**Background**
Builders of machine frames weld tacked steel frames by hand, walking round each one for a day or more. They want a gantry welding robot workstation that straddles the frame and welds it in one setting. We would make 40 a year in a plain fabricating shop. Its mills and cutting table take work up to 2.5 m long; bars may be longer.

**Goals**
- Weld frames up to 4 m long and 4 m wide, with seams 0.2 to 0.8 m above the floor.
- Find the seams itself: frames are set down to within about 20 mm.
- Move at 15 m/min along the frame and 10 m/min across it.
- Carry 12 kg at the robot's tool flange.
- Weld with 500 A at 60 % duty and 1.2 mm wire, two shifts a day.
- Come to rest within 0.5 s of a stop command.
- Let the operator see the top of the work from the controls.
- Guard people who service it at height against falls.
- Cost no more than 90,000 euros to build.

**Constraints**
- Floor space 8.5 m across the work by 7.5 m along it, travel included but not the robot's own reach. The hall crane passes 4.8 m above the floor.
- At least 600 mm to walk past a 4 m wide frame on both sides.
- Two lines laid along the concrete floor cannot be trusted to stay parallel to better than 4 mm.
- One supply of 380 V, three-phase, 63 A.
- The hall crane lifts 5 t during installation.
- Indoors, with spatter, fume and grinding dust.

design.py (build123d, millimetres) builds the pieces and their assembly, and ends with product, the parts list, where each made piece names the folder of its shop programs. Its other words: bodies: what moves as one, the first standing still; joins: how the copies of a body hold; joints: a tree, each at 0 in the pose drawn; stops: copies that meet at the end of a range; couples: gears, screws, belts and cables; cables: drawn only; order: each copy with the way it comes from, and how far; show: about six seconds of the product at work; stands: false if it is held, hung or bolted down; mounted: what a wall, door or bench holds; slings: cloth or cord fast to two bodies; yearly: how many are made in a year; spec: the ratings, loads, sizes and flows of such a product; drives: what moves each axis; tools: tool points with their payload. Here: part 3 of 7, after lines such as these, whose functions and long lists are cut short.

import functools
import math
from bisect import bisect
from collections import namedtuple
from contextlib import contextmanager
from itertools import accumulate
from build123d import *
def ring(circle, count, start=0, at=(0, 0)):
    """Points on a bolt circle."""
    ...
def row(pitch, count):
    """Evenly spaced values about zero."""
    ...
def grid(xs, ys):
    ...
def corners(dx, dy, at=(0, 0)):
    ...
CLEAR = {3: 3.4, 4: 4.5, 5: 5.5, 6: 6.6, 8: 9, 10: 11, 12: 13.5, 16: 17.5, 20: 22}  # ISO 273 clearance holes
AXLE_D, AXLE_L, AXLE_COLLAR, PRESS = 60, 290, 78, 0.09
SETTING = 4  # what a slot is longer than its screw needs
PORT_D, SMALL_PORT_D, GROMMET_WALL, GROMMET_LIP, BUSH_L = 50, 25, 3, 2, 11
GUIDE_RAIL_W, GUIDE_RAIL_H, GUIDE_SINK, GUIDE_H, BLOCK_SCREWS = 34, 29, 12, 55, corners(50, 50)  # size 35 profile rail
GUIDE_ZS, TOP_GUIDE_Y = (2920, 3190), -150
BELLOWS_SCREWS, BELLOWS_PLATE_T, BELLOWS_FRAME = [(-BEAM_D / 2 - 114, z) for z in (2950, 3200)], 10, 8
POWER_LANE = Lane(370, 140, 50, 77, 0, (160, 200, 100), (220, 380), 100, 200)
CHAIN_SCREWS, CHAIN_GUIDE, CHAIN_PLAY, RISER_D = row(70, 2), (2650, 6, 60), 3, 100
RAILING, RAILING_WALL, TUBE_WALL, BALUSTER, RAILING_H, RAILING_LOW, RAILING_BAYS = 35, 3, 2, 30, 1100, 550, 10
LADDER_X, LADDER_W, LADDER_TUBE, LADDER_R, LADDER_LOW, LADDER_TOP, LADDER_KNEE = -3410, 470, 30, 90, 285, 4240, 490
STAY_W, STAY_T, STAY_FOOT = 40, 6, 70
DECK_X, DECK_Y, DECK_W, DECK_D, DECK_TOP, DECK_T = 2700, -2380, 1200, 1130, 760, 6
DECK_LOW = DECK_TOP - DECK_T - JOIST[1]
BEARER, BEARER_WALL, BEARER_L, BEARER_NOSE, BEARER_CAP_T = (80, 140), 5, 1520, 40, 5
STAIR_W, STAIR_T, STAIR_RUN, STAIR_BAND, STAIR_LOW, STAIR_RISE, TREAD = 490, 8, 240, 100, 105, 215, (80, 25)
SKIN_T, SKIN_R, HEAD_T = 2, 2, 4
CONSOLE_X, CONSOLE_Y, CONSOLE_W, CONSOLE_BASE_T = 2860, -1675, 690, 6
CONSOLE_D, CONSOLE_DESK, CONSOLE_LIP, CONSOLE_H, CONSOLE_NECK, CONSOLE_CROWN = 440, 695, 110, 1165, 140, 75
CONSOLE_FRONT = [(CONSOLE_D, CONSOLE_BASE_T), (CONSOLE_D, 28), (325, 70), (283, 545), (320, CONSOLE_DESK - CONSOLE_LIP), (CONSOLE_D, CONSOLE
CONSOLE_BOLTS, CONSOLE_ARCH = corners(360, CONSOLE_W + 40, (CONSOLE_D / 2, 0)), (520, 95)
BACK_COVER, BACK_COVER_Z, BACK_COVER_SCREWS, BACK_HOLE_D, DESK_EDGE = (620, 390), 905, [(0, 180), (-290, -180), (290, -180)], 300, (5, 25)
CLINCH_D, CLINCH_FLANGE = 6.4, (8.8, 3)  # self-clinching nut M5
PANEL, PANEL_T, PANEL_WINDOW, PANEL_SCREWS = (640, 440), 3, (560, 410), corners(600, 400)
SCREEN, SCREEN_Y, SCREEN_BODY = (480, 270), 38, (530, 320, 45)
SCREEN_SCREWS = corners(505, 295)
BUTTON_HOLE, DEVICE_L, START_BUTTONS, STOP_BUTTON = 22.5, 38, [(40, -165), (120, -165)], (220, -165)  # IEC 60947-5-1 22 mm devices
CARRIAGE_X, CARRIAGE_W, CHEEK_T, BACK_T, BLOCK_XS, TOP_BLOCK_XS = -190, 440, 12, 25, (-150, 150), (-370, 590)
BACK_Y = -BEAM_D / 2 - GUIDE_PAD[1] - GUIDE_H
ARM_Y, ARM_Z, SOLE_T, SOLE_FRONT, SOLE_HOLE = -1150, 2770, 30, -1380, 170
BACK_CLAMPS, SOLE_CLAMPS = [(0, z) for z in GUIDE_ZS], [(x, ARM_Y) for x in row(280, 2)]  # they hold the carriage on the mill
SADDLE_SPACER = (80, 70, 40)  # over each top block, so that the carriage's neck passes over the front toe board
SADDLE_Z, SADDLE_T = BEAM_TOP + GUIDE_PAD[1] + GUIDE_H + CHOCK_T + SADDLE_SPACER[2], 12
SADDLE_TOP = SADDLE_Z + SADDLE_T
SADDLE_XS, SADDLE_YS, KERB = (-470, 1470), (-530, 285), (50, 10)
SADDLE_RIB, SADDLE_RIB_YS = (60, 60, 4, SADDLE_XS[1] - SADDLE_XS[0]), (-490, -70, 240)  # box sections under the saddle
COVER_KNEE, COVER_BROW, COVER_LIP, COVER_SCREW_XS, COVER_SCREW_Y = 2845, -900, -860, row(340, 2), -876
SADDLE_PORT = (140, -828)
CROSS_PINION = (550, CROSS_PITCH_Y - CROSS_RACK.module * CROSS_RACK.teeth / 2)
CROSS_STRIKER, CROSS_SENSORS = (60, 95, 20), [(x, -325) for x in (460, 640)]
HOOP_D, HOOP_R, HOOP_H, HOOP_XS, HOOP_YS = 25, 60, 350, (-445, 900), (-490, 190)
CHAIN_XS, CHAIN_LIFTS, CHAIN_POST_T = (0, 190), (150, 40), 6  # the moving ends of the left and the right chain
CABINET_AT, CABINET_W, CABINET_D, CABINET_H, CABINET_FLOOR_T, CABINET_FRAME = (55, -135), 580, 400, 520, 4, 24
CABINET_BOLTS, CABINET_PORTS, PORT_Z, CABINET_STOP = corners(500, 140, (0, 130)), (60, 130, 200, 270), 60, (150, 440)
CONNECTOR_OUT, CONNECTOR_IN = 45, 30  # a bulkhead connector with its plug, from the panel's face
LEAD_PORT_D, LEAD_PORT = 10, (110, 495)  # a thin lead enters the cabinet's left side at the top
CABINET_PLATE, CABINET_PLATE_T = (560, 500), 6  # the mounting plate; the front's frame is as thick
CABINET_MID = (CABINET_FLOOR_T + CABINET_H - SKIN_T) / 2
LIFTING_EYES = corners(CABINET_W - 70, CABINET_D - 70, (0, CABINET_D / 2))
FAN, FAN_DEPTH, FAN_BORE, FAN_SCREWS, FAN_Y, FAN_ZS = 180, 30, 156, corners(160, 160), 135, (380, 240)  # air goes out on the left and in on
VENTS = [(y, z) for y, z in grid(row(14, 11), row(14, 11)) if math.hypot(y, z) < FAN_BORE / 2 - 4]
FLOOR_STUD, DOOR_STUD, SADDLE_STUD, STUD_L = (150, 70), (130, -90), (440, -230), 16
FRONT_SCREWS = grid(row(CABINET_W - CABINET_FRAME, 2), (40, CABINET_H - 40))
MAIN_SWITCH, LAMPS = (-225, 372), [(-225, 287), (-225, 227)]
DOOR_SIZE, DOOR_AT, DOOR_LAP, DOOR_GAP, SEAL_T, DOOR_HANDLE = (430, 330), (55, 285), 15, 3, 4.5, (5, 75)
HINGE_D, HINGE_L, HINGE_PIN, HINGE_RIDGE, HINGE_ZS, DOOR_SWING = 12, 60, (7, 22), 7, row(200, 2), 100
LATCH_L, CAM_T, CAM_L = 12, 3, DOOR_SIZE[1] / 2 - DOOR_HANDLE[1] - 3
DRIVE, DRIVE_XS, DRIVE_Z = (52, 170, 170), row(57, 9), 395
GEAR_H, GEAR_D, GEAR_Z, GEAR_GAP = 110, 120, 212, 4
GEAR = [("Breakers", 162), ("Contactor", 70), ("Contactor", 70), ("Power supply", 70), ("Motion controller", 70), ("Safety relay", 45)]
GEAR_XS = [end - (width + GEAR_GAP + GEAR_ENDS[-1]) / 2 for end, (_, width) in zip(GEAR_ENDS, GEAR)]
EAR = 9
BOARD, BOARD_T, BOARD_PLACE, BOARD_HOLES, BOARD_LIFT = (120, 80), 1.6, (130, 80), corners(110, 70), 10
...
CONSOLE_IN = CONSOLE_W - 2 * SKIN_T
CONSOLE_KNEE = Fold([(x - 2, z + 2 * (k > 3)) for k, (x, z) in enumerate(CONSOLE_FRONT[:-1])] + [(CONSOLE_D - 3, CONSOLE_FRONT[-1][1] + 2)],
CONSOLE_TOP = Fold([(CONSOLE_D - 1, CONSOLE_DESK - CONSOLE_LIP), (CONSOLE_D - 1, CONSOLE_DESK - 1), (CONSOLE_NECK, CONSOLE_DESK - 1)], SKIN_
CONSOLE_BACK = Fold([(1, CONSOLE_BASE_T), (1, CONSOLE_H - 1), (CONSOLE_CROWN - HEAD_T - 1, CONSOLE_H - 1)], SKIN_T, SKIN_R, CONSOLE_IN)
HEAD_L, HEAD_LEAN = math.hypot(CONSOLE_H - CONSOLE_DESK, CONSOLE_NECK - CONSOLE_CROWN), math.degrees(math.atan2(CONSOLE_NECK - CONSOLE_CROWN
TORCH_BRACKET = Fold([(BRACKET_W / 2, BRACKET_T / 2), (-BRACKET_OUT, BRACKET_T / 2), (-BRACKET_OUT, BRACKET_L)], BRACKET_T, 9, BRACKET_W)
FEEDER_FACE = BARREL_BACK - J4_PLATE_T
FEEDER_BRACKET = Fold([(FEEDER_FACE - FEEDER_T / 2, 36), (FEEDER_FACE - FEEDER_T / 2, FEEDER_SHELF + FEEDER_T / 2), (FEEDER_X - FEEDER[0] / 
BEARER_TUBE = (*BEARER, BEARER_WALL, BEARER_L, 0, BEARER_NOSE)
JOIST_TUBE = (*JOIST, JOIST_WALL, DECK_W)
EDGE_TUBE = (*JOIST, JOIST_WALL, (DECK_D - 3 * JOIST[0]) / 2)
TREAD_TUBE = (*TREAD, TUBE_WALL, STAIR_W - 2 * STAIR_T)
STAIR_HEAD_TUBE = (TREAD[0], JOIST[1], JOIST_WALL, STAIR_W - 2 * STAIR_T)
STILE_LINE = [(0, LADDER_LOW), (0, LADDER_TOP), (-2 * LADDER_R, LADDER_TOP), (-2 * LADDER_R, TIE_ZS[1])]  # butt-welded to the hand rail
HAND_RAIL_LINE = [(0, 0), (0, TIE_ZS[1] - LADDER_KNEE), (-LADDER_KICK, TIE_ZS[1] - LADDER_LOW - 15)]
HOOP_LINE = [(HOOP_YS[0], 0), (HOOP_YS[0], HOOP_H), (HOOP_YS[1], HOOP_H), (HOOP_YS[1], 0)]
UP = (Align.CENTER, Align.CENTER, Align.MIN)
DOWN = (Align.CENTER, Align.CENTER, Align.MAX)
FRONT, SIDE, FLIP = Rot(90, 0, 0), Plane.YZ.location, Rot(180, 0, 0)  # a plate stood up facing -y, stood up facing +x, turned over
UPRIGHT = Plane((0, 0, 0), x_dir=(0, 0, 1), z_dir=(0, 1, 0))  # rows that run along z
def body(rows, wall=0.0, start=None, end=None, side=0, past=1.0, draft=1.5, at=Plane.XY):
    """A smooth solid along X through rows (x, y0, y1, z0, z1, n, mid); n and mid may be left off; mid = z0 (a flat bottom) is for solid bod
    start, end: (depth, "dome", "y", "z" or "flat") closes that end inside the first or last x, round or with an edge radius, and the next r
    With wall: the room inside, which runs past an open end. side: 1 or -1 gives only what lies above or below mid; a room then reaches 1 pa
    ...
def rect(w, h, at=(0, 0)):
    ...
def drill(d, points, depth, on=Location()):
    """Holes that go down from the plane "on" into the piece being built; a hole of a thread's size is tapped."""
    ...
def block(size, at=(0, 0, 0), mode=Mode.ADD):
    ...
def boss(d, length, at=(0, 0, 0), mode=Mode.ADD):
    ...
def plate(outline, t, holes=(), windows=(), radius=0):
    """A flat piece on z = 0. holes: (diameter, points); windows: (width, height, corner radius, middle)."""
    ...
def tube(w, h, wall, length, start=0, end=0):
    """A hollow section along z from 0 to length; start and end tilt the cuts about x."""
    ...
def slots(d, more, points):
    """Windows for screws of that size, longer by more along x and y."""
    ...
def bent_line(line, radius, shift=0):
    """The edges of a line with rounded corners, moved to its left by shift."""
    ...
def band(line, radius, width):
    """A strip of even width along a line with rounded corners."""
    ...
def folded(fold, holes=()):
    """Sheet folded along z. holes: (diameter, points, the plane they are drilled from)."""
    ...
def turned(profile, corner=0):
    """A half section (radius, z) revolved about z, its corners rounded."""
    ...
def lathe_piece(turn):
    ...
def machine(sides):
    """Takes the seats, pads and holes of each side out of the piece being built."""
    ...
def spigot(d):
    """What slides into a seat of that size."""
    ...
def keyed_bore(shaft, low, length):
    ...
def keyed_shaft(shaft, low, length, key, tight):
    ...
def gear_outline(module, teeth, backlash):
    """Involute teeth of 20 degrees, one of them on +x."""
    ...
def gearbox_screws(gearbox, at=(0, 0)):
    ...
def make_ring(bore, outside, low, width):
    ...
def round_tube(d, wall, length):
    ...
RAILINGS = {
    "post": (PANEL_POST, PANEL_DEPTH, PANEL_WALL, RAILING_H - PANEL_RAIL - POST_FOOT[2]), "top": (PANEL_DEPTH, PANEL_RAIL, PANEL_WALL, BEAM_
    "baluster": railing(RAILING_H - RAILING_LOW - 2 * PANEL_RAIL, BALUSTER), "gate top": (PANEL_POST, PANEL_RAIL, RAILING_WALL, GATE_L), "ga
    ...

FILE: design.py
def ladder_tube(line):
    with BuildPart() as stile:
        with BuildSketch(Plane((*line[0], 0), x_dir=(1, 0, 0), z_dir=(0, 1, 0))):
            RectangleRounded(LADDER_TUBE, LADDER_TUBE, 1.5 * TUBE_WALL)
            RectangleRounded(LADDER_TUBE - 2 * TUBE_WALL, LADDER_TUBE - 2 * TUBE_WALL, 0.5 * TUBE_WALL, mode=Mode.SUBTRACT)
        sweep(path=Wire(bent_line(line, LADDER_R)))
    return stile.part


def make_ladder_stile():
    """Up as the stile, over the top as a hoop, and down to the hand rail."""
    return ladder_tube(STILE_LINE)


def make_ladder_hand_rail():
    return ladder_tube(HAND_RAIL_LINE)


def ladder_stay(fold):
    return folded(fold, [(CLEAR[10], [(STAY_FOOT - 22, 0)], SIDE)])


def make_ladder_low_stay():
    return ladder_stay(LOW_STAY)


def make_ladder_high_stay():
    return ladder_stay(HIGH_STAY)


# ---- Operator deck, stair and console
def make_deck_bearer():
    return tube(*BEARER_TUBE)


def make_bearer_cap():
    return plate(rect(BEARER[0], BEARER[1] / math.cos(math.radians(BEARER_NOSE)) - 12), BEARER_CAP_T)


def make_deck_joist():
    return tube(*JOIST_TUBE)


def make_deck_edge():
    return tube(*EDGE_TUBE)


def make_deck_plate():
    bolts = [(CONSOLE_X - DECK_X + x, CONSOLE_Y - DECK_Y + y) for x, y in CONSOLE_BOLTS]
    return plate(rect(DECK_W, DECK_D, (DECK_W / 2, DECK_D / 2)), DECK_T, [(6, bolts), (PORT_D, [(CONSOLE_X - DECK_X + 140, CONSOLE_Y - DECK_Y + 200)])])


def make_deck_post():
    return tube(*RAILINGS["deck post"])


def make_deck_side_rail():
    return tube(*RAILINGS["deck side"])


def make_deck_back_rail():
    return tube(*RAILINGS["deck back"])


def make_deck_front_rail():
    return tube(*RAILINGS["deck front"])


def make_deck_baluster():
    return tube(*RAILINGS["deck baluster"])


def stair_y(z):
    """How far the stringer's back edge stands before the deck at that height."""
    return -STAIR_RUN * (DECK_LOW - z) / (DECK_LOW - STAIR_LOW)


def make_stair_stringer():
    top = DECK_TOP - DECK_T
    return plate([(0, top), (-STAIR_BAND, top), (-STAIR_BAND, DECK_LOW), (-STAIR_RUN - STAIR_BAND, STAIR_LOW), (-STAIR_RUN, STAIR_LOW), (0, DECK_LOW)], STAIR_T)


def make_stair_tread():
    return tube(*TREAD_TUBE)


def make_stair_head():
    return tube(*STAIR_HEAD_TUBE)


def make_console_base():
    return plate(rect(CONSOLE_D, CONSOLE_W + 80, (CONSOLE_D / 2, 0)), CONSOLE_BASE_T, [(CLEAR[6], CONSOLE_BOLTS), (PORT_D, [(140, 200)])])


def make_console_side():
    return plate([(0, CONSOLE_BASE_T), *CONSOLE_FRONT, (CONSOLE_D, CONSOLE_DESK), (CONSOLE_NECK, CONSOLE_DESK), (CONSOLE_CROWN, CONSOLE_H), (0, CONSOLE_H)], SKIN_T)


def make_console_knee():
    return folded(CONSOLE_KNEE)


def make_console_desk():
    return folded(CONSOLE_TOP)


def make_console_back():
    inside = Pos(SKIN_T, BACK_COVER_Z, 0) * Plane.ZY.location * FLIP
    return folded(CONSOLE_BACK, [(BACK_HOLE_D, [(0, 0)], inside), (CLINCH_D, mirrored(BACK_COVER_SCREWS), inside)])


def make_console_cover():
    """Behind the screen."""
    return plate(rect(*BACK_COVER), SKIN_T, [(CLEAR[5], BACK_COVER_SCREWS)], radius=8)


def make_clinch_nut():
    d, t = CLINCH_FLANGE
    return turned([(2.5, -SKIN_T), ((CLINCH_D + PRESS) / 2, -SKIN_T), ((CLINCH_D + PRESS) / 2, 0), (d / 2, 0), (d / 2, t), (2.5, t)])


def make_desk_edge():
    return plate(rect(CONSOLE_D, DESK_EDGE[1]), DESK_EDGE[0])


def make_console_head():
    return plate(rect(CONSOLE_IN, HEAD_L - 2), HEAD_T, [(4, PANEL_SCREWS)], [(*PANEL_WINDOW, 6, (0, 0))])


def make_console_arch():
    w, h = CONSOLE_ARCH
    with BuildPart() as arch:
        with BuildSketch():
            with BuildLine():
                Polyline((w / 2, 8), (w / 2, 0), (-w / 2, 0), (-w / 2, 8))
                ThreePointArc((-w / 2, 8), (0, h), (w / 2, 8))
            make_face()
        extrude(amount=SKIN_T, dir=(0, 0, 1))
    return arch.part


def make_operator_panel():
    return plate(rect(*PANEL), PANEL_T, [(CLEAR[4], PANEL_SCREWS + [(x, SCREEN_Y + y) for x, y in SCREEN_SCREWS]), (BUTTON_HOLE, [*START_BUTTONS, STOP_BUTTON])], [(*SCREEN, 4, (0, SCREEN_Y))], 10)


def make_screen():
    with BuildPart() as screen:
        Box(*SCREEN_BODY, align=DOWN)
        block((SCREEN[0] - 6, SCREEN[1] - 6, PANEL_T))
        drill(4, SCREEN_SCREWS, 10)
    return screen.part


def panel_device(head):
    """A 22 mm device: the panel's face is z = 0; head is the half section above it."""
    return turned([(0, -DEVICE_L), (10, -DEVICE_L), (10, -18), (11, -18), (11, 0), *head, (0, head[-1][1])])


def make_push_button():
    return panel_device([(15, 0), (15, 9), (12, 11), (12, 13)])


def make_stop_button():
    return panel_device([(15, 0), (15, 12), (10, 12), (10, 20), (20, 20), (20, 28), (13, 34)])


def make_pilot_lamp():
    return panel_device([(15, 0), (15, 6), (12, 14), (6, 17)])


def make_main_switch():
    with BuildPart() as switch:
        add(panel_device([(32, 0), (32, 8), (22, 10), (22, 16)]))
        block((12, 56, 18), (0, 0, 16))
    return switch.part


def make_latch_barrel():
    return turned([(6.1, -LATCH_L), (11, -LATCH_L), (11, 0), (15, 0), (15, 4), (6.1, 4)])


def make_door_handle():
    """Its spindle ends in a square that drives the cam."""
    low = -LATCH_L - 0.2
    with BuildPart() as handle:
        add(Pos(0, 0, 4) * plate(rect(40, 80), 14, radius=8))
        boss(12, 4 - low, (0, 0, low))
        block((8, 8, CAM_T / 2), (0, 0, low - CAM_T / 2))
        drill(5, [(0, 0)], 14, Pos(0, 0, low - CAM_T / 2) * FLIP)
        drill(9, [(0, 0)], 3, Pos(0, 0, 18))  # takes the key
    return handle.part


def make_latch_cam():
    """Its nose comes forward to the inside of the cabinet's front, and draws the door onto its seal."""
    top, nose = -LATCH_L - 0.2, -2 * SKIN_T - DOOR_GAP
    with BuildPart() as cam:
        add(Pos(0, 0, top - CAM_T) * plate(rect(20, CAM_L + 10, (0, CAM_L / 2 - 5)), CAM_T, [(CLEAR[5], [(0, 0)])], radius=5))
        block((8.1, 8.1, CAM_T), (0, 0, top - CAM_T / 2), Mode.SUBTRACT)
        add(Pos(0, CAM_L - 4, 0) * FRONT * plate([(-10, top), (10, top), (10, nose - 3), (3, nose), (-3, nose), (-10, nose - 3)], 8))
    return cam.part


def make_device_collar():
    """Draws a 22 mm device against the panel from behind."""
    return make_ring(22, 30, -10, 10)


def make_bulkhead_connector():
    """With its plug on, which seals the cables; the panel's face is z = 0."""
    r = PORT_D / 2 - 1
    return turned([(0, -CONNECTOR_IN), (r - 2, -CONNECTOR_IN), (r - 2, -16), (r, -16), (r, 0), (r + 6, 0), (r + 6, 4), (r + 1, 4), (r + 1, 10), (r + 4, 10), (r + 4, 28), (r - 1, CONNECTOR_OUT), (0, CONNECTOR_OUT)])


def make_connector_nut():
    return make_ring(PORT_D - 2, PORT_D + 10, -8, 8)


def make_cable_bush(d, length=BUSH_L):
    """Lines a hole of that size in thick plate, whose face is z = 0."""
    r = d / 2
    return turned([(r - GROMMET_WALL, -length), (r - 0.5, -length), (r + 0.2, 2 - length), (r + 0.2, 0), (r + 2, 0), (r + 2, GROMMET_LIP), (r - GROMMET_WALL, GROMMET_LIP)])


def make_earth_stud():
    """With its washer and nut."""
    with BuildPart() as stud:
        add(turned([(0, 0), (6, 0), (6, 4), (3, 4), (3, STUD_L), (0, STUD_L)]))
        with BuildSketch(Plane.XY.offset(4)):
            RegularPolygon(5, 6, major_radius=False)
        extrude(amount=5)
    return stud.part


def make_air_filter(depth):
    """A square frame on z = 0 with a hub on two cross bars, which holds the mat, or the fan behind it."""
    with BuildPart() as frame:
        add(plate(rect(FAN, FAN), depth, [(FAN_BORE, [(0, 0)])], radius=5))
        for size in ((FAN, 6, 4), (6, FAN, 4)):
            block(size, (0, 0, depth - 4))
        boss(60, depth - 10, (0, 0, 10))
        drill(4, FAN_SCREWS, 9, FLIP)
    return frame.part


# ---- Carriage
def back_blank():
    low = ARM_Z + SOLE_T
    screws = [(x + u, z + v) for x, z in grid(BLOCK_XS, GUIDE_ZS) for u, v in BLOCK_SCREWS]
    return plate(rect(CARRIAGE_W - 2 * CHEEK_T, SADDLE_Z - low, (0, (SADDLE_Z + low) / 2)), BACK_T, [(CLEAR[8], screws), (LUG_HOLE, BACK_CLAMPS)])


def make_carriage_back():
    with BuildPart() as back:
        add(back_blank())
        machine(BACK_SIDES)
    return back.part


OILER_SCREWS = [(OILER_AT[0], OILER_AT[1] + z) for z in row(OILER[1] + 2 * EAR, 2)]
HOSE_PORT = (-960, 2930)


def carriage_cheek(holes):
    outline = [(BACK_Y, ARM_Z + SOLE_T), (BACK_Y, SADDLE_Z), (COVER_BROW - 8, SADDLE_Z), (SOLE_FRONT + 1, COVER_KNEE - 1), (SOLE_FRONT + 1, ARM_Z + SOLE_T)]
    return plate(outline, CHEEK_T, [(CLEAR[6], BELLOWS_SCREWS), *holes])


def make_carriage_left_cheek():
    return carriage_cheek([(PORT_D, [HOSE_PORT])])


def make_carriage_right_cheek():
    return carriage_cheek([(6, OILER_SCREWS)])


def sole_blank():
    with BuildPart() as sole:
        add(plate(rect(CARRIAGE_W, BACK_Y - SOLE_FRONT, (0, (BACK_Y + SOLE_FRONT) / 2)), SOLE_T, [(16, [(x, ARM_Y + y) for x, y in FOOT_BOLTS]), (SOLE_HOLE, [(0, ARM_Y)]), (LUG_HOLE, SOLE_CLAMPS)]))
        drill(6, [(x, SOLE_T / 2) for x in COVER_SCREW_XS], 13, Pos(0, SOLE_FRONT, 0) * FRONT)
        drill(4, foot_screws(BATTERY, BATTERY_AT), 8, Pos(0, 0, SOLE_T))
    return sole.part


def make_carriage_sole():
    with BuildPart() as sole:
        add(sole_blank())
        machine(SOLE_SIDES)
    return sole.part


def foot_screws(size, at):
    """The screws in the two ears of a bought unit."""
    return [(at[0], at[1] + y) for y in row(size[1] + 2 * EAR, 2)]

def make_saddle():
    (x0, x1), (y0, y1), neck, front = SADDLE_XS, SADDLE_YS, CARRIAGE_W / 2, COVER_BROW + 4
    outline = [(x0, y0), (-neck, y0), (-neck, front), (neck, front), (neck, y0), (x1, y0), (x1, y1), (x0, y1)]
    feet = [p for size, at in ((SOURCE, SOURCE_AT), (COOLER, COOLER_AT)) for p in foot_screws(size, at)]
    return plate(outline, SADDLE_T, [
        (CLEAR[8], [(x + u, TOP_GUIDE_Y + v) for x in TOP_BLOCK_XS for u, v in BLOCK_SCREWS]), (CROSS_GEARBOX.nose + SETTING + 1, [CROSS_PINION]), (10, gearbox_screws(CROSS_GEARBOX, CROSS_PINION)), (18, CROSS_SENSORS),
        (8, [(CABINET_AT[0] + x, CABINET_AT[1] + y) for x, y in CABINET_BOLTS]), (6, feet + [(x, COVER_SCREW_Y) for x in COVER_SCREW_XS]), (PORT_D, [(way * SADDLE_PORT[0], SADDLE_PORT[1]) for way in (-1, 1)])])


def make_saddle_rib():
    return tube(*SADDLE_RIB)


def make_saddle_spacer():
    return plate(rect(*SADDLE_SPACER[:2]), SADDLE_SPACER[2], [(CLEAR[8], BLOCK_SCREWS)])


def make_saddle_kerb():
    return plate(rect(SADDLE_XS[1] - SADDLE_XS[0], KERB[0]), KERB[1])


def make_saddle_striker():
    return plate(rect(*CROSS_STRIKER[:2]), CROSS_STRIKER[2])


def make_saddle_hoop():
    with BuildPart() as hoop:
        with BuildSketch(Plane((*HOOP_LINE[0], 0), x_dir=(1, 0, 0), z_dir=(0, 1, 0))):
            Circle(HOOP_D / 2)
            Circle(HOOP_D / 2 - TUBE_WALL, mode=Mode.SUBTRACT)
        sweep(path=Wire(bent_line(HOOP_LINE, HOOP_R)))
    return hoop.part


def make_chain_post():
    return folded(CHAIN_POST, [(6, [(0, y) for y in CHAIN_SCREWS], Pos(0, CHAIN_LIFTS[1], 0) * Rot(-90, 0, 0))])


def make_chain_bracket():
    return folded(CHAIN_BRACKET, [(6, [(POWER_LANE.y + y, 0) for y in CHAIN_SCREWS], Pos(0, CHAIN_LIFTS[0], 0) * Rot(-90, 0, 0))])


def make_carriage_cover():
    top = Pos(0, SADDLE_TOP + SKIN_T, 0) * Rot(-90, 0, 0)
    return folded(COVER, [(CLEAR[6], [(ARM_Z + SOLE_T / 2, x) for x in COVER_SCREW_XS], Pos(SOLE_FRONT, 0, 0) * SIDE), (CLEAR[6], [(COVER_SCREW_Y, x) for x in COVER_SCREW_XS], top)])


def make_cabinet_floor():
    return plate(rect(CABINET_W, CABINET_D, (0, CABINET_D / 2)), CABINET_FLOOR_T, [(CLEAR[8], CABINET_BOLTS)])


def make_cabinet_roof():
    return plate(rect(CABINET_W, CABINET_D, (0, CABINET_D / 2)), SKIN_T, [(CLEAR[8], LIFTING_EYES)])


def make_lifting_eye():
    with BuildPart() as eye:
        add(turned([*screw_shank(8, 13), (10, 0), (10, 3), (7, 8), (0, 8)]))
        with Locations(Pos(0, 0, 18) * SIDE):
            Torus(14, 4)
    return eye.part


def wall_screws(size, x, z):
    return [(x, z + v) for v in row(size[1] + 2 * EAR, 2)]


def make_cabinet_shell():
    left, right = (Pos(x, 0, -CABINET_MID) * SIDE for x in (SKIN_T - CABINET_W / 2, CABINET_W / 2))
    holes = [(LEAD_PORT_D, [LEAD_PORT], left), (BUTTON_HOLE, [CABINET_STOP], right)]
    for wall, z in zip((left, right), FAN_ZS):
        holes += [(PORT_D, [(y, PORT_Z) for y in CABINET_PORTS], wall), (11, VENTS, wall * Pos(FAN_Y, z)), (CLEAR[4], FAN_SCREWS, wall * Pos(FAN_Y, z))]
    return folded(CABINET_SHELL, holes)


def gear_size(width):
    return width, GEAR_H, GEAR_D


def make_cabinet_plate():
    units = [p for x in DRIVE_XS for p in wall_screws(DRIVE, x, DRIVE_Z)] + [p for x, (_, width) in zip(GEAR_XS, GEAR) for p in wall_screws(gear_size(width), x, GEAR_Z)]
    return plate(rect(*CABINET_PLATE, (0, CABINET_MID)), CABINET_PLATE_T, [(4, units), (3, [(BOARD_PLACE[0] + x, BOARD_PLACE[1] + z) for x, z in BOARD_HOLES])])


def make_cabinet_frame():
    middle = (0, CABINET_MID)
    return plate(rect(CABINET_W, CABINET_SHELL.width, middle), CABINET_PLATE_T, [(4, FRONT_SCREWS)], [(CABINET_W - 2 * CABINET_FRAME, CABINET_SHELL.width - 36, 5, middle)])


DOORWAY = [size - 2 * DOOR_LAP for size in DOOR_SIZE]


def make_cabinet_front():
    """Holds the main switch and the lamps beside the door, so that nothing live swings out."""
    return plate(rect(CABINET_W, CABINET_SHELL.width, (0, CABINET_MID)), SKIN_T, [(CLEAR[4], FRONT_SCREWS), (BUTTON_HOLE, [MAIN_SWITCH, *LAMPS])], [(*DOORWAY, 6, DOOR_AT)], 4)


def make_cabinet_door():
    return plate(rect(*DOOR_SIZE), SKIN_T, [(BUTTON_HOLE, [DOOR_HANDLE])], radius=4)


def make_door_seal():
    """At its free thickness; the latch presses it into the door's gap."""
    return plate(rect(DOOR_SIZE[0] - 6, DOOR_SIZE[1] - 6), SEAL_T, windows=[(DOORWAY[0] + 4, DOORWAY[1] + 4, 4, (0, 0))], radius=6)


def make_hinge_half(way):
    """Along z from the joint, the lower half (way -1) with the pin; its welding ridge looks along +x."""
    (pin, reach), low = HINGE_PIN, min(0, way * HINGE_L / 2)
    with BuildPart() as half:
        boss(HINGE_D, HINGE_L / 2, (0, 0, low))
        fillet(half.edges().sort_by(Axis.Z)[min(0, -way)], 4)
        block((HINGE_RIDGE, 6, HINGE_L / 2 - 8), (HINGE_RIDGE / 2, 0, low + 4))
        boss(pin + 0.1 * (way > 0), reach + (way > 0), mode=Mode.SUBTRACT if way > 0 else Mode.ADD)
    return half.part


def eared_case(size, screw, corner=3):
    """A bought unit that stands on z = 0, with a fixing ear at each end of y."""
    with BuildPart() as case:
        add(plate(rect(*size[:2]), size[2], radius=corner))
        add(plate(rect(min(size[0] - 10, 120), size[1] + 4 * EAR), 3, [(CLEAR[screw], foot_screws(size, (0, 0)))]))
    return case.part


def make_control_unit(size):
    with BuildPart() as unit:
        add(eared_case(size, 4))
        for y in row(size[1] / 2, 2):  # terminal blocks
            block((size[0] / 2, size[1] / 3, 10), (0, y, size[2]))
    return unit.part


def make_stop_board():
    return plate(rect(*BOARD), BOARD_T, [(3.2, BOARD_HOLES)])


def make_pillar(d, flats, length):
    """A hexagon standoff, male below and female above."""
    with BuildPart() as pillar:
        with BuildSketch():
            RegularPolygon(flats / 2, 6, major_radius=False)
        extrude(amount=length)
        boss(d, d + 2, (0, 0, -d - 2))
        drill(d, [(0, 0)], 2 * d + 1, Pos(0, 0, length))
    return pillar.part


def make_welding_source():
    w, d, h = SOURCE
    with BuildPart() as source:
        add(eared_case(SOURCE, 6, 12))
        chamfer(source.edges().group_by(Axis.Z)[-1], 10)
        for y in row(d - 70, 2):  # carrying handles
            add(Pos(0, y + 12, h - 2) * FRONT * Solid.extrude(band([(-105, 0), (-70, 68), (70, 68), (105, 0)], 50, 20), (0, 0, 24)))
        block((w - 70, 12, 140), (0, -d / 2, h - 165), Mode.SUBTRACT)  # setting panel
        with Locations(*[(0, -d / 2, 150 + 22 * k) for k in range(8)]):  # air inlet
            Box(w - 80, 10, 9, mode=Mode.SUBTRACT)
        with Locations(*[(x, y, z + 22 * k) for x, y in grid(row(w, 2), (-230, -150)) for z in (70, 300) for k in range(6)]):  # louvres
            Box(6, 60, 8, mode=Mode.SUBTRACT)
        seam = [(w / 2 + 1, h + 1), (w / 2 + 1, 20), (w / 2 - 2, 20), (w / 2 - 2, h - 2)]
        for y in row(d - 106, 2):  # between the case and its end panels
            add(Pos(0, y + 1.5, 0) * FRONT * plate(seam + [(-x, z) for x, z in seam[::-1]], 3), mode=Mode.SUBTRACT)
        with Locations(*[Pos(x, y, z) * SIDE for x, y in grid(row(w, 2), row(d - 140, 2)) for z in (40, h / 2, h - 40)]):  # the case's screws
            Cylinder(5, 6)
        for x in row(140, 2):  # current sockets
            boss(36, 18, Pos(x, -d / 2, 90) * FRONT)
    return source.part


def make_torch_cooler():
    with BuildPart() as cooler:
        add(eared_case(COOLER, 6, 10))
        boss(50, 18, (COOLER[0] / 2 - 60, 0, COOLER[2]))
    return cooler.part


def make_lubricator():
    with BuildPart() as oiler:
        add(eared_case(OILER, 6, 10))
        boss(36, 12, (0, 30, OILER[2]))
    return oiler.part


# ---- Servo motors and reducers
def make_servo(servo):
    """Flange on z = 0, then winding, brake and encoder cap along +z; its two sockets look along +x."""
    f, length, small = servo.frame, servo.length, servo.frame < 100
    cut = servo.circle / 2 / math.sqrt(2) - 0.8 * servo.screw - 1
    with BuildPart() as case:
        block((f - 2, f - 2, 0.8 * length))
        with Locations(*[(x, y, 0) for x, y in corners(2 * cut + f, 2 * cut + f)]):  # room for the screws
            Box(f, f, length, align=UP, mode=Mode.SUBTRACT)
        for z in (0.55 * length, 0.2 * length):  # joints of the end shield and the brake
            add(Pos(0, 0, z) * plate(rect(f + 2, f + 2), 1.5, windows=[(f - 5, f - 5, 1, (0, 0))]), mode=Mode.SUBTRACT)
        add(plate(rect(f, f), servo.flange, [(CLEAR[servo.screw], servo_ring(servo))], radius=f / 12))
        add(turned([(0, 0.8 * length), (0.4 * f, 0.8 * length), (0.38 * f, length - 4), (0.38 * f - 4, length), (0, length)]))
        boss(spigot(servo.pilot), servo.rise, (0, 0, -servo.rise))
        for z, r, y in ((0.66 * length, f / 2 - 2, -LEAD_Y), (0.89 * length, 0.35 * f, LEAD_Y)):
            if servo is SERVO_100:  # flying leads, which leave toward the flange
                block((f / 2 - r + 6, 8, 8), ((f / 2 + r + 6) / 2, y, z - 6))
            else:
                boss(0.2 * f, f / 2 - r + (5 if small else 24), Pos(r, 0, z) * SIDE)
        boss(servo.shaft + 0.6, servo.rise + length / 2, (0, 0, -servo.rise), Mode.SUBTRACT)
    return case.part


def make_servo_shaft(servo):
    with BuildPart() as shaft:
        keyed_shaft(servo.shaft, -servo.out, servo.out + servo.length / 2 - 1, servo.out - servo.rise - 8, RING_PRESS if servo in (SERVO_400, SERVO_200) else 0)
    return shaft.part


def make_gearbox(gearbox):
    """Foot on z = 0, nose below, the motor's flange on top. The slots in its foot set the pinion's mesh."""
    servo = gearbox.servo
    with BuildPart() as case:
        add(plate(rect(servo.frame - 10, servo.frame + 80), GEARBOX_FOOT, windows=slots(10, gearbox.slot, gearbox_screws(gearbox)), radius=10))
        boss(gearbox.nose, gearbox.nose_l, (0, 0, -gearbox.nose_l))
        boss(servo.frame - 12, gearbox.height)
        add(Pos(0, 0, gearbox.height - 25) * plate(rect(servo.frame, servo.frame), 25, radius=10))
        top = Pos(0, 0, gearbox.height)
        drill(servo.pilot, [(0, 0)], servo.rise + 1, top)
        drill(servo.shaft + 21, [(0, 0)], servo.out + 6, top)
        drill(servo.screw, servo_ring(servo), 20, top)
        boss(gearbox.shaft + 0.6, gearbox.nose_l + gearbox.height, (0, 0, -gearbox.nose_l), Mode.SUBTRACT)
    return case.part


def make_gearbox_output(gearbox):
    with BuildPart() as shaft:
        keyed_shaft(gearbox.shaft, -gearbox.drop, gearbox.drop + gearbox.height - gearbox.servo.out - 5.3, 36, RING_PRESS)
    return shaft.part


def make_input_hub(servo, d, reach):
    """A reducer's input on the motor's shaft, in the motor's coordinates: it ends reach below the flange."""
    with BuildPart() as hub:
        boss(d, reach - servo.rise - 3, (0, 0, -reach))
        keyed_bore(servo.shaft, -servo.out - 1, servo.out)
    return hub.part


def make_reducer(unit, socket=None, servo=None):
    """The case, with the output's bearing and seal in it. socket: (x, diameter, depth) of the input's room; servo: a motor bolts to its back."""
    front = 8 if unit.flange > 150 else 4
    with BuildPart() as case:
        add(make_ring(unit.out + 0.8, spigot(unit.body), front, unit.near - front + 1))
        add(make_ring(unit.out + 0.8, unit.flange, unit.near, unit.far - unit.near))
        add(turned([(0, output_thread(unit) + 2.4), (spigot(unit.body) / 2, output_thread(unit) + 2.4), (spigot(unit.body) / 2, unit.length - 1), (unit.body / 2 - 1, unit.length), (0, unit.length)]))
        drill(CLEAR[unit.screw], flange_ring(unit), unit.far - unit.near, Pos(0, 0, unit.far))
        back = Pos(0, 0, unit.length)
        if unit.bore:
            drill(unit.bore, [(0, 0)], unit.length, back)
        if socket:
            drill(socket[1], [(socket[0], 0)], socket[2], back)
        if servo:
            drill(servo.pilot, [(0, 0)], servo.rise + 0.5, back)
            drill(servo.screw, servo_ring(servo), 9, back)
    return case.part


def output_thread(unit):
    return 2 * unit.out_screw + 2


def make_reducer_output(unit, bore=0):
    with BuildPart() as output:
        r = spigot(unit.out) / 2
        add(turned([(bore / 2, 0), (r - 0.5, 0), (r, 0.5), (r, output_thread(unit) + 2), (bore / 2, output_thread(unit) + 2)]))
        drill(unit.out_screw, output_ring(unit), output_thread(unit), FLIP)
        drill(unit.dowel[0] + SLIP * (unit is J5_REDUCER), output_dowel(unit), unit.dowel[1] / 2 + (unit is J5_REDUCER), FLIP)
    return output.part


def make_wave_generator(unit, end):
    """The hollow input shaft of a strain wave unit, with the tapped end that takes a wheel."""
    d, circle, screw = end
    with BuildPart() as shaft:
        boss(unit.bore + 5, unit.length, (0, 0, 2))
        boss(spigot(d), INPUT_OUT - 0.4, (0, 0, unit.length + 0.4))
        boss(unit.bore, unit.length + INPUT_OUT, mode=Mode.SUBTRACT)
        drill(screw, ring(circle, 6), 6, Pos(0, 0, unit.length + INPUT_OUT))
    return shaft.part


# ---- Arm castings. Each has a skin, and a room that its core leaves; both carry the stock for machining.
def about_y(x, z, y=0):
    """Turns a shape's z into y."""
    return Pos(x, y, z) * Rot(-90, 0, 0)


def drafted(r, parting, low, high, corner=0):
    """A round boss along z, widest at the parting."""
    slope = math.tan(math.radians(DRAFT))
    ends = [(r - slope * abs(z - parting), z) for z in (low, high)]
    with BuildPart() as part:
        add(turned([(0, low), ends[0], (r, parting), ends[1], (0, high)]))
        if corner:
            fillet([e for e in part.edges().filter_by(GeomType.CIRCLE) if abs(e.center().Z - parting) > 1], corner)
    return part.part


def lugs(points, parting=0):
    return [about_y(x, z, parting) * drafted(LUG_D / 2, 0, -LUG_T / 2, LUG_T / 2, 2) for x, z in points]


def drill_lugs(points, parting=0):
    drill(LUG_HOLE, points, LUG_T, Pos(0, parting - LUG_T / 2, 0) * FRONT)


def drum_room(drum, unit, servo, past=1):
    """The inside of a joint drum, along z; its ends reach past the skin."""
    seat, inner, back = drum.out + unit.far, drum.r - drum.wall, drum.back - drum.wall
    mouth, bore, pilot = unit.flange / 2 - 1, unit.body / 2 - STOCK, servo.pilot / 2 - STOCK
    low, high, slope = drum.rim - past, drum.back + STOCK + past, math.tan(math.radians(DRAFT))
    return turned([(0, low), (mouth - slope * past, low), (mouth, drum.rim), (mouth, seat - STOCK), (bore, seat - STOCK), (bore, seat + drum.ledge), (inner - 6, seat + drum.ledge), (inner, seat + drum.ledge + 6), (inner, back - 6), (inner - 6, back),
                   (pilot, back), (pilot, drum.back + STOCK), (pilot - slope * past, high), (0, high)])


@functools.cache
def pedestal_skin():
    slope = math.tan(math.radians(DRAFT))
    with BuildPart() as casting:
        for z in (STOCK, FOOT_H):
            with BuildSketch(Plane.XY.offset(z)):
                RectangleRounded(FOOT_W - 2 * slope * z, FOOT_W - 2 * slope * z, FOOT_R - slope * z)
        loft()
        boss(2 * PEDESTAL_WALL[0][0] + 10, FOOT_H + 1, mode=Mode.SUBTRACT)
        add(turned(PEDESTAL_WALL))
        fillet([e for e in casting.edges().filter_by(GeomType.CIRCLE) if e.radius > 100 and e.center().Z > FOOT_H + 1], 5)
        with Locations(*[(x, y, -STOCK) for x, y in FOOT_BOLTS]):
            Cone(FOOT_PAD / 2 - 1, FOOT_PAD / 2, 2 * STOCK, align=UP)
    return casting.part


def make_pedestal():
    with BuildPart() as pedestal:
        add(pedestal_skin())
        drill(LUG_HOLE, FOOT_PINS, FOOT_H, Pos(0, 0, FOOT_H))
        machine(PEDESTAL_SIDES)
        drill(10, J1_STOP_SCREWS, 15, J1_STOP_FACE)
    return pedestal.part


def make_socket_plate():
    return plate(rect(*SOCKET_PLATE), SOCKET_PLATE_T, [(CLEAR[6], SOCKET_POSTS), (PORT_D, BASE_SOCKETS)], radius=40)


def make_turret_stop():
    with BuildPart() as stop:
        block(J1_STOP)
        drill(CLEAR[10], J1_STOP_SCREWS, J1_STOP[2], Pos(0, 0, J1_STOP[2]))
    return stop.part


def make_stop_pin():
    with BuildPart() as pin:
        add(turned([*screw_shank(STOP_STUD, STOP_STUD_L), (STOP_PIN / 2, 0), (STOP_PIN / 2, STOP_PIN_L - 2), (STOP_PIN / 2 - 2, STOP_PIN_L), (0, STOP_PIN_L)]))
        hexagon_socket(10, STOP_PIN_L, 8)
    return pin.part


def make_grease_plug():
    with BuildPart() as plug:
        add(turned([*screw_shank(PLUG_D, PLUG_L), (0, 0)]))
        hexagon_socket(7, 0, 5)
    return plug.part


def shoulder_drum():
    return about_y(SHOULDER_X, SHOULDER_Z) * drafted(J2_DRUM.r, 0, J2_DRUM.rim, J2_DRUM.back + STOCK, 8)


def stop_bosses():
    return [about_y(x, z) * drafted(STOP_BOSS + 2, 0, J2_DRUM.rim - STOCK, 10) for x, z in J2_STOPS]


@functools.cache
def turret_skin():
    fall = 200 * math.tan(math.radians(2))
    with BuildPart() as casting:
        add(turned(TURRET_DISC))
        add(Pos(-200, 0, 0) * SIDE * plate([(-200, 0), (200, 0), (200, TURRET_RIDGE - fall), (0, TURRET_RIDGE), (-200, TURRET_RIDGE - fall)], 400), mode=Mode.INTERSECT)
        add(body(TRUNK, at=UPRIGHT))
        add(shoulder_drum())
        add(Pos(0, 0, TURRET_DISC[0][1]) * plate(J1_STOP_EAR, TURRET_DISC[3][1] - TURRET_DISC[0][1] + 2))
        add(stop_bosses())
    return casting.part


@functools.cache
def turret_room(past=1):
    """Two rooms: the drum's wall keeps J2's grease from the harness in the trunk."""
    with BuildPart() as room:
        add(body(TRUNK_ROOM, at=UPRIGHT))
        add(shoulder_drum(), mode=Mode.SUBTRACT)
        add(about_y(SHOULDER_X, SHOULDER_Z) * drum_room(J2_DRUM, J2_REDUCER, SERVO_3000, past))
        add(about_y(*TRUNK_WINDOW) * drafted(WINDOW_D / 2 + 3, 0, -140 - past, 140 + past))
        bore, low = J1_REDUCER.body / 2 - STOCK, TURRET_Z - STOCK - past
        add(turned([(0, low), (bore, low), (bore, TURRET_Z + 20), (22, TURRET_Z + 20), (22, TURRET_Z + 43), (0, TURRET_Z + 43)]))
    return room.part


def make_turret():
    with BuildPart() as turret:
        add(turret_skin())
        add(turret_room(), mode=Mode.SUBTRACT)
        drill(LUG_HOLE, TURRET_PINS, TURRET_RIDGE, Pos(0, 0, TURRET_RIDGE))
        machine(TURRET_SIDES)
    return turret.part


def arm_dish(hub):
    """The hollow in a hub's outer face, which takes the screw heads."""
    return about_y(0, hub.z) * turned([(0, hub.floor), (hub.dish - 6, hub.floor), (hub.dish + 1, hub.outer - 30), (0, hub.outer - 30)], 6)


@functools.cache
def lower_arm_skin():
    with BuildPart() as casting:
        add(body(SHANK, at=UPRIGHT))
        for hub, drum, unit in ARM_JOINTS:
            add(about_y(0, hub.z) * drafted(hub.r, ARM_PARTING, hub.outer, drum.out + 4, 8))
        add([arm_dish(hub) for hub in ARM_HUBS], mode=Mode.SUBTRACT)
        add(lugs(ARM_LUGS, ARM_PARTING))
        add(about_y(0, J3_STOP_Z) * drafted(STOP_BOSS, ARM_PARTING, ARM_PARTING - 2, J3_DRUM.out + 4))
    return casting.part


@functools.cache
def lower_arm_room(past=1):
    with BuildPart() as room:
        add(body(SHANK_ROOM, at=UPRIGHT))
        with Locations(*[Pos(0, ARM_PARTING - 6, z) * FRONT for z in ARM_WINDOWS]):
            Cone(ARM_WINDOW_D / 2 + 1, ARM_WINDOW_D / 2 + 1 - (46 + past) * math.tan(math.radians(DRAFT)), 46 + past, align=UP)
    return room.part


def make_lower_arm():
    with BuildPart() as arm:
        add(lower_arm_skin())
        add(lower_arm_room(), mode=Mode.SUBTRACT)
        drill_lugs(ARM_LUGS, ARM_PARTING)
        machine(LOWER_ARM_SIDES)
    return arm.part


def egg(r, lobe, length):
    """The outline of the J4 gear case along z: a circle of r about the axis and one of lobe about the motor, on -x."""
    a = math.asin((r - lobe) / J4_MOTOR_DROP)
    big, small = ((x - k * math.sin(a), k * math.cos(a)) for x, k in ((0, r), (-J4_MOTOR_DROP, lobe)))
    with BuildPart() as case:
        with BuildSketch():
            with BuildLine():
                ThreePointArc((big[0], -big[1]), (r, 0), big)
                Line(big, small)
                ThreePointArc(small, (-J4_MOTOR_DROP - lobe, 0), (small[0], -small[1]))
                Line((small[0], -small[1]), (big[0], -big[1]))
            make_face()
        extrude(amount=length, dir=(0, 0, 1))
    return case.part


def along_barrel(x):
    return side((x, 0, ELBOW_Z), (1, 0, 0)).location


def elbow_barrel():
    return along_barrel(BARREL_BACK - STOCK) * egg(BARREL_R, LOBE_R, BARREL_FRONT - BARREL_BACK + 2 * STOCK)


def elbow_drum():
    return about_y(0, 0) * drafted(J3_DRUM.r, 0, J3_DRUM.rim, BARREL_R, 5)


@functools.cache
def elbow_skin():
    with BuildPart() as casting:
        add(elbow_drum())
        add(elbow_barrel())
        add(lugs(ELBOW_LUGS))
        add([about_y(k * x, k * z) * drafted(J3_LUG_D / 2, 0, J3_DRUM.rim + 5, 8) for x, z in J3_STOP_LUGS for k in (0.89, 1)])
    return casting.part


@functools.cache
def elbow_room(past=1):
    """Two rooms: J3's grease in the drum, and the fluid grease of J4's gears in the barrel."""
    back = BARREL_BACK - STOCK - past
    with BuildPart() as room:
        add(along_barrel(back) * egg(BARREL_R - BARREL_WALL, LOBE_R - BARREL_WALL - 4, BARREL_FRONT - BARREL_LEDGE - back))
        add(elbow_drum(), mode=Mode.SUBTRACT)
        boss(J4_REDUCER.body - 2 * STOCK, BARREL_FRONT + STOCK + past, along_barrel(0))
        add(about_y(0, 0) * drum_room(J3_DRUM, J3_REDUCER, SERVO_1200, past))
    return room.part


def make_elbow():
    with BuildPart() as elbow:
        add(elbow_skin())
        add(elbow_room(), mode=Mode.SUBTRACT)
        drill_lugs(ELBOW_LUGS)
        machine(ELBOW_SIDES)
    return elbow.part


def make_elbow_plate():
    with BuildPart() as cover:
        add(egg(BARREL_R, J4_PLATE_LOBE, J4_PLATE_T))
        top = Pos(0, 0, J4_PLATE_T)
        drill(CLEAR[5], J4_PLATE_SCREWS, J4_PLATE_T, top)
        drill(5, servo_ring(SERVO_400, (-J4_MOTOR_DROP, 0)), J4_PLATE_T, top)
        drill(PLUG_D, J4_PLUGS, J4_PLATE_T, top)
        machine(J4_PLATE_SIDES)
    return cover.part


def make_forearm_wheel():
    with BuildPart() as wheel:
        extrude(gear_outline(J4_MODULE, J4_WHEEL_TEETH, J4_BACKLASH), amount=J4_FACE, dir=(0, 0, 1))
        boss(J4_WHEEL_HUB, J4_WHEEL_L + SPIGOT)
        add(lathe_piece(J4_WHEEL_TURN), mode=Mode.INTERSECT)
        drill(CLEAR[J4_INPUT[2]], ring(J4_INPUT[1], 6), J4_WHEEL_WEB, Pos(0, 0, J4_WHEEL_L))
    return wheel.part


def make_forearm_pinion():
    with BuildPart() as pinion:
        extrude(gear_outline(J4_MODULE, J4_PINION_TEETH, J4_BACKLASH), amount=J4_FACE + 2, dir=(0, 0, 1))
        add(lathe_piece(J4_PINION_TURN), mode=Mode.INTERSECT)
        keyed_bore(SERVO_400.shaft, 0, J4_FACE + 2)
    return pinion.part


def make_cable_guard():
    return round_tube(GUARD_D, GUARD_WALL, GUARD_L)


def make_shaft_seal():
    """Pressed into the forearm's wheel; its lip runs on the cable guard."""
    (d, width), lip = J4_SEAL, GUARD_D / 2
    return turned([(lip + 1, 0), (lip + 4, 0), (lip + 4, width - 2), (d / 2 - 2, width - 2), (d / 2 - 2, 0), (d / 2 + 0.1, 0), (d / 2 + 0.1, width - 1), (d / 2 - 0.5, width), (lip + 2, width), (lip, 2)])


def make_forearm_hub():
    with BuildPart() as hub:
        add(lathe_piece(HUB_TURN))
        machine(HUB_SIDES)
    return hub.part

@functools.cache
def forearm_skin():
    rim = TUBE_FLANGE_T + 2
    with BuildPart() as casting:
        with BuildSketch(Plane.XZ):
            with BuildLine():
                Polyline(TUBE_SKIN[-1], (NOSE_D / 2, TUBE_L - rim), (NOSE_D / 2, TUBE_L + STOCK), (0, TUBE_L + STOCK), (0, -STOCK), (ROOT_D / 2, -STOCK), (ROOT_D / 2, rim), TUBE_SKIN[0])
                Spline(*TUBE_SKIN)
            make_face()
        revolve(axis=Axis.Z)
    return casting.part


def forearm_room(past=1):
    low, high = -STOCK - past, TUBE_L + STOCK + past
    return turned([(0, low), (TUBE_ROOM[0][0], low), *TUBE_ROOM[1:-1], (TUBE_ROOM[-1][0], high), (0, high)])


def make_forearm():
    with BuildPart() as forearm:
        add(forearm_skin())
        add(forearm_room(), mode=Mode.SUBTRACT)
        machine(FOREARM_SIDES)
    return forearm.part


@functools.cache
def fork_skin():
    with BuildPart() as gap:  # between the cheeks, narrowest at the parting
        for z in (-70, 0, 70):
            grow = abs(z) * math.tan(math.radians(DRAFT))
            with BuildSketch(Plane.XY.offset(z)):
                with Locations((FORK_THROAT + 150, 0)):
                    RectangleRounded(300 + 2 * grow, FORK_GAP + 2 * grow, 24 + grow)
        loft(ruled=True)
    x0, x1, width = SIDE_COVER
    half, slope = width / 2 + COVER_LAND, math.tan(math.radians(DRAFT))
    with BuildPart() as lands:  # flats for the covers' rims, with their stock and draft
        for y, way in ((BELT_SIDE, 1), (PIN_SIDE, -1)):
            add(Pos((x0 + x1) / 2, y + way * 5, 0) * Rot(90 * way, 0, 0) * plate(rect(x1 - x0 + 2 * COVER_LAND, 2 * half), 21, radius=SIDE_COVER_R + COVER_LAND))
        section = [(y + way * (2 + slope * (half - abs(z))), way * z) for y, way in ((BELT_SIDE, 1), (PIN_SIDE, -1)) for z in (-60, 0, 60)]
        add(Pos(-FORK_L, 0, 0) * SIDE * plate(section, 2 * FORK_L), mode=Mode.INTERSECT)
    with BuildPart() as casting:
        add(body(FORK, end=(FORK_NOSE, "y")))
        add(lands.part)
        add(gap.part, mode=Mode.SUBTRACT)
        add([Rot(turn, 0, 0) * Pos(0, 100, 0) * FRONT * plate(FORK_FLAT, 200) for turn in (0, 180)], mode=Mode.SUBTRACT)
    return casting.part


@functools.cache
def fork_room(past=1):
    with BuildPart() as room:
        add(body(FORK_ROOM))
        boss(FORK_BORE, 40 + past, Pos(FORK[0][0] - past, 0, 0) * SIDE)
        for (w, h), way in ((J5_WINDOW, 1), (CABLE_WINDOW, -1)):
            grow = h / 2 * math.tan(math.radians(DRAFT))
            outline = [(w / 2 + grow, 0), (w / 2, h / 2 - 3), (w / 2 - 3, h / 2), (3 - w / 2, h / 2), (-w / 2, h / 2 - 3), (-w / 2 - grow, 0)]
            add(Pos(J5_MOTOR_X, 0, 0) * Rot(-90 * way, 0, 0) * plate(outline + [(x, -y) for x, y in outline[-2:0:-1]], 79 + past))
    return room.part


def make_fork():
    with BuildPart() as fork:
        add(fork_skin())
        add(fork_room(), mode=Mode.SUBTRACT)
        machine(FORK_SIDES)
    return fork.part


def make_wrist_motor_plate():
    """Its slots let the motor slide back to tighten the belt."""
    return plate(rect(*J5_PLATE), J5_PLATE_T, [(SERVO_200.pilot + 0.4, [(0, 0)]), (5, servo_ring(SERVO_200))], slots(5, (SETTING, 0), J5_PLATE_SCREWS), 6)


PULLEY_R = BELT_PITCH * PULLEY_TEETH / (2 * math.pi) - 0.38


def make_pulley(hollow):
    """Its belt runs about z = 0. One sits on the reducer's hollow input, the other on the motor's shaft."""
    half = BELT_W / 2 + 0.5
    with BuildPart() as pulley:
        boss(2 * PULLEY_R, 2 * half, (0, 0, -half))
        with PolarLocations(PULLEY_R - 0.2, PULLEY_TEETH):
            Cylinder(1, 2 * half, mode=Mode.SUBTRACT)
        for z in (-half - 1, half):
            boss(2 * PULLEY_R + 4, 1, (0, 0, z))
        if hollow:
            seat = J5_OUT + J5_REDUCER.length + INPUT_OUT - BELT_Y
            drill(J5_INPUT[0], [(0, 0)], 20, Pos(0, 0, seat))
            drill(J5_REDUCER.bore, [(0, 0)], 20, Pos(0, 0, 10))
            drill(CLEAR[3], ring(J5_INPUT[1], 6), 20, Pos(0, 0, 10))
        else:
            keyed_bore(SERVO_200.shaft, -10, 20)
    return pulley.part


def make_belt():
    with BuildPart() as belt:
        with BuildSketch():
            SlotCenterToCenter(-J5_MOTOR_X, 2 * PULLEY_R + 2.4)
            SlotCenterToCenter(-J5_MOTOR_X, 2 * PULLEY_R, mode=Mode.SUBTRACT)
        extrude(amount=BELT_W / 2, both=True)
    return belt.part


def side_cover(height):
    """A rounded shell on one cheek of the fork, with four sunk screw bosses."""
    x0, x1, width = SIDE_COVER
    with BuildPart() as room:
        with BuildSketch():
            with Locations(((x0 + x1) / 2, 0)):
                RectangleRounded(x1 - x0 - 2 * SIDE_COVER_WALL, width - 2 * SIDE_COVER_WALL, SIDE_COVER_R - SIDE_COVER_WALL)
        extrude(amount=height - SIDE_COVER_WALL)
        fillet(room.edges().group_by(Axis.Z)[-1], 14 - SIDE_COVER_WALL)
        drill(13, SIDE_COVER_SCREWS, height, Pos(0, 0, height))
    with BuildPart() as cover:
        with BuildSketch():
            with Locations(((x0 + x1) / 2, 0)):
                RectangleRounded(x1 - x0, width, SIDE_COVER_R)
        extrude(amount=height)
        fillet(cover.edges().group_by(Axis.Z)[-1], 14)
        add(room.part, mode=Mode.SUBTRACT)
        drill(CLEAR[4], SIDE_COVER_SCREWS, height, Pos(0, 0, height))
        drill(8.5, SIDE_COVER_SCREWS, height - 14, Pos(0, 0, height))
    return cover.part


def make_belt_cover():
    return side_cover(BELT_COVER_H)


def make_cable_cover():
    """A half collar under its roof keeps the wrist bearing's outer ring in its seat."""
    low = J5_BEARING[2] - BEARING_SINK + 0.4
    with BuildPart() as cover:
        add(make_ring(J5_BEARING[1] - 7, J5_BEARING[1] - 1, low, CABLE_COVER_H - 1 - low))
        split(bisect_by=Plane.YZ.offset(-10), keep=Keep.TOP)
        add(side_cover(CABLE_COVER_H))
    return cover.part


@functools.cache
def wrist_skin():
    with BuildPart() as casting:
        with BuildSketch() as half:
            Polygon(*[(x, r) for r, x in WRIST_SKIN], align=None)
            fillet(half.vertices().sort_by(Axis.X)[1], WRIST_HEEL)
        revolve(axis=Axis.X)
        add(about_y(0, 0) * drafted(WRIST_BOSS, 0, -J5_OUT - 2, J5_OUT + 2, 1.5))
    return casting.part


def wrist_room(past=1):
    r = J6_REDUCER.body / 2 - STOCK
    with BuildPart() as room:
        add(SIDE * turned([(0, WRIST_ROOM_END), (r - 14, WRIST_ROOM_END), (r, WRIST_ROOM_END + 14), (r, WRIST_NOSE + STOCK + past), (0, WRIST_NOSE + STOCK + past)]))
        with Locations(FRONT):
            Cone(WRIST_BORE / 2 - STOCK, WRIST_BORE / 2 - STOCK - (J5_OUT + 2 + past) * math.tan(math.radians(DRAFT)), J5_OUT + 2 + past, align=UP)
    return room.part


def make_wrist():
    with BuildPart() as wrist:
        add(wrist_skin())
        add(wrist_room(), mode=Mode.SUBTRACT)
        machine(WRIST_SIDES)
    return wrist.part


def make_trunnion():
    return lathe_piece(TRUNNION_TURN)


def make_tool_flange():
    with BuildPart() as flange:
        add(lathe_piece(TOOL_TURN))
        machine(TOOL_SIDES)
        drill(TOOL_PIN, [(TOOL_CIRCLE / 2, 0)], 8, Pos(0, 0, TOOL_T))
    return flange.part


# ---- Welding equipment on the arm
def make_torch_bracket():
    base = Pos(0, BRACKET_T, 0) * Rot(-90, 0, 0)
    return folded(TORCH_BRACKET, [(CLEAR[6], ring(TOOL_CIRCLE, 4, 45), base), (TOOL_PIN + 0.1, [(TOOL_CIRCLE / 2, 0)], base), (6, ring(MOUNT_CIRCLE, 4), base),
                                  (CLEAR[5], [(FINDER_X + v, u) for u, v in FINDER_SCREWS], Pos(BRACKET_T / 2 - BRACKET_OUT, 0, 0) * SIDE)])


def make_torch_insulator():
    """One set of screws holds it on the bracket and another holds the mount on it, so that no metal crosses it."""
    top = Pos(0, 0, INSULATOR_T)
    with BuildPart() as insulator:
        add(make_ring(66, MOUNT_D, 0, INSULATOR_T))
        drill(CLEAR[6], ring(MOUNT_CIRCLE, 4), INSULATOR_T, top)
        drill(11, ring(MOUNT_CIRCLE, 4), INSULATOR_T / 2, top)
        drill(6, ring(MOUNT_CIRCLE, 4, 45), 14, top)
    return insulator.part


TORCH_CLAMP = Pos(0, -TORCH_OUT, MOUNT_L) * Rot(-TORCH_LEAN, 0, 0)


def make_torch_mount():
    """The collision switch, with the arm that holds the torch."""
    with BuildPart() as mount:
        add(turned([(0, 0), (MOUNT_D / 2, 0), (MOUNT_D / 2, 8), (38, 8), (38, 50), (34, 54), (34, 62), (38, 66), (38, MOUNT_L - 24), (28, MOUNT_L), (0, MOUNT_L)]))
        drill(CLEAR[6], ring(MOUNT_CIRCLE, 4, 45), 8, Pos(0, 0, 8))
        block((28, TORCH_OUT, 18), (0, -TORCH_OUT / 2, MOUNT_L - TORCH_CLAMP_L))
        boss(46, TORCH_CLAMP_L, TORCH_CLAMP * Pos(0, 0, -TORCH_CLAMP_L))
        drill(30, [(0, 0)], TORCH_STEM, TORCH_CLAMP)
    return mount.part


TORCH_LINE = [(0, 90), (0, TORCH_NECK), (-TORCH_TIP * math.sin(math.radians(TORCH_BEND)), TORCH_NECK + TORCH_TIP * math.cos(math.radians(TORCH_BEND)))]


def make_torch():
    """Along y from the clamp's face: the cable's socket behind it, then handle, long swan neck, gas nozzle and contact tip."""
    with BuildPart() as torch:
        with BuildSketch(Plane((*TORCH_LINE[0], 0), x_dir=(1, 0, 0), z_dir=(0, 1, 0))):
            Circle(9)
        sweep(path=Wire(bent_line(TORCH_LINE, 70)))
        add(Rot(-90, 0, 0) * turned([(0, -TORCH_STEM), (13, -TORCH_STEM), (13, -TORCH_CLAMP_L), (15, -TORCH_CLAMP_L), (15, 0), (22, 0), (22, 70), (13, 96), (0, 96)]))
        add(Pos(*TORCH_LINE[-1]) * Rot(0, 0, TORCH_BEND) * Rot(-90, 0, 0) * turned([(0, -60), (13, -60), (13, -10), (9.5, 12), (8, 12), (8, 2), (3, 2), (2, 14), (0.6, 14), (0.6, 26), (0, 26)]))
    return torch.part


def make_seam_finder():
    w, h, d = FINDER
    with BuildPart() as finder:
        add(plate([(-w / 2, -h / 2), (w / 2, -h / 2), (w / 2, h / 2 - 14), (w / 2 - 20, h / 2), (20 - w / 2, h / 2), (-w / 2, h / 2 - 14)], d, radius=6))
        chamfer(finder.edges().group_by(Axis.Z)[-1], 3)
        drill(5, FINDER_SCREWS, 10, FLIP)
        drill(26, [(x, d / 2) for x in row(64, 2)], 3, Pos(0, h / 2, 0) * Rot(-90, 0, 0) * Rot(0, 0, 180))  # laser and camera windows
        for x in row(50, 2):  # sockets
            boss(16, 16, Pos(x, -h / 2, d / 2) * FRONT)
    return finder.part


def make_hose_ring():
    """Its post stands on z = 0; the hose slides through along y."""
    (bore, outside, width), height = HOSE_RING, ARM_PARTING - LUG_T / 2 - HOSE_Y
    with BuildPart() as holder:
        add(Pos(0, 0, height) * FRONT * make_ring(bore, outside, -width / 2, width))
        boss(16, height - bore / 2 - 1)
        drill(8, [(0, 0)], 15, FLIP)
    return holder.part


def make_feeder_bracket():
    return folded(FEEDER_BRACKET, [(CLEAR[5], J4_PLATE_SCREWS[:2], Pos(FEEDER_FACE, 0, 0) * SIDE), (PORT_D, [(FEEDER_SHELF - FEEDER[2] / 2, -WIRE_Y)], Pos(FEEDER_FACE, 0, 0) * SIDE),
                                   (CLEAR[6], [(FEEDER_X + x, y) for x, y in FEEDER_SCREWS], Pos(0, FEEDER_SHELF + FEEDER_T, 0) * Rot(-90, 0, 0))])


def make_wire_feeder():
    """Hangs from its top face, z = 0."""
    w, d, h = FEEDER
    with BuildPart() as feeder:
        Box(w, d, h, align=DOWN)
        chamfer(feeder.edges().filter_by(Axis.Y), 12)
        drill(6, FEEDER_SCREWS, 12)
        boss(22, 14, Pos(-w / 2 - 14, WIRE_Y, -h / 2) * SIDE)  # wire inlet
        boss(44, 14, Pos(w / 2, WIRE_Y, -h / 2) * SIDE)  # torch socket
        boss(40, 14, Pos(-w / 2 - 14, -WIRE_Y, -h / 2) * SIDE)  # current, water and gas
    return feeder.part


def make_spool_foot():
    return plate(rect(*SPOOL_FOOT, SPOOL_FOOT_AT), SPOOL_T, [(CLEAR[10], SPOOL_SCREWS), (CLEAR[8], [SPOOL_RING])], radius=8)
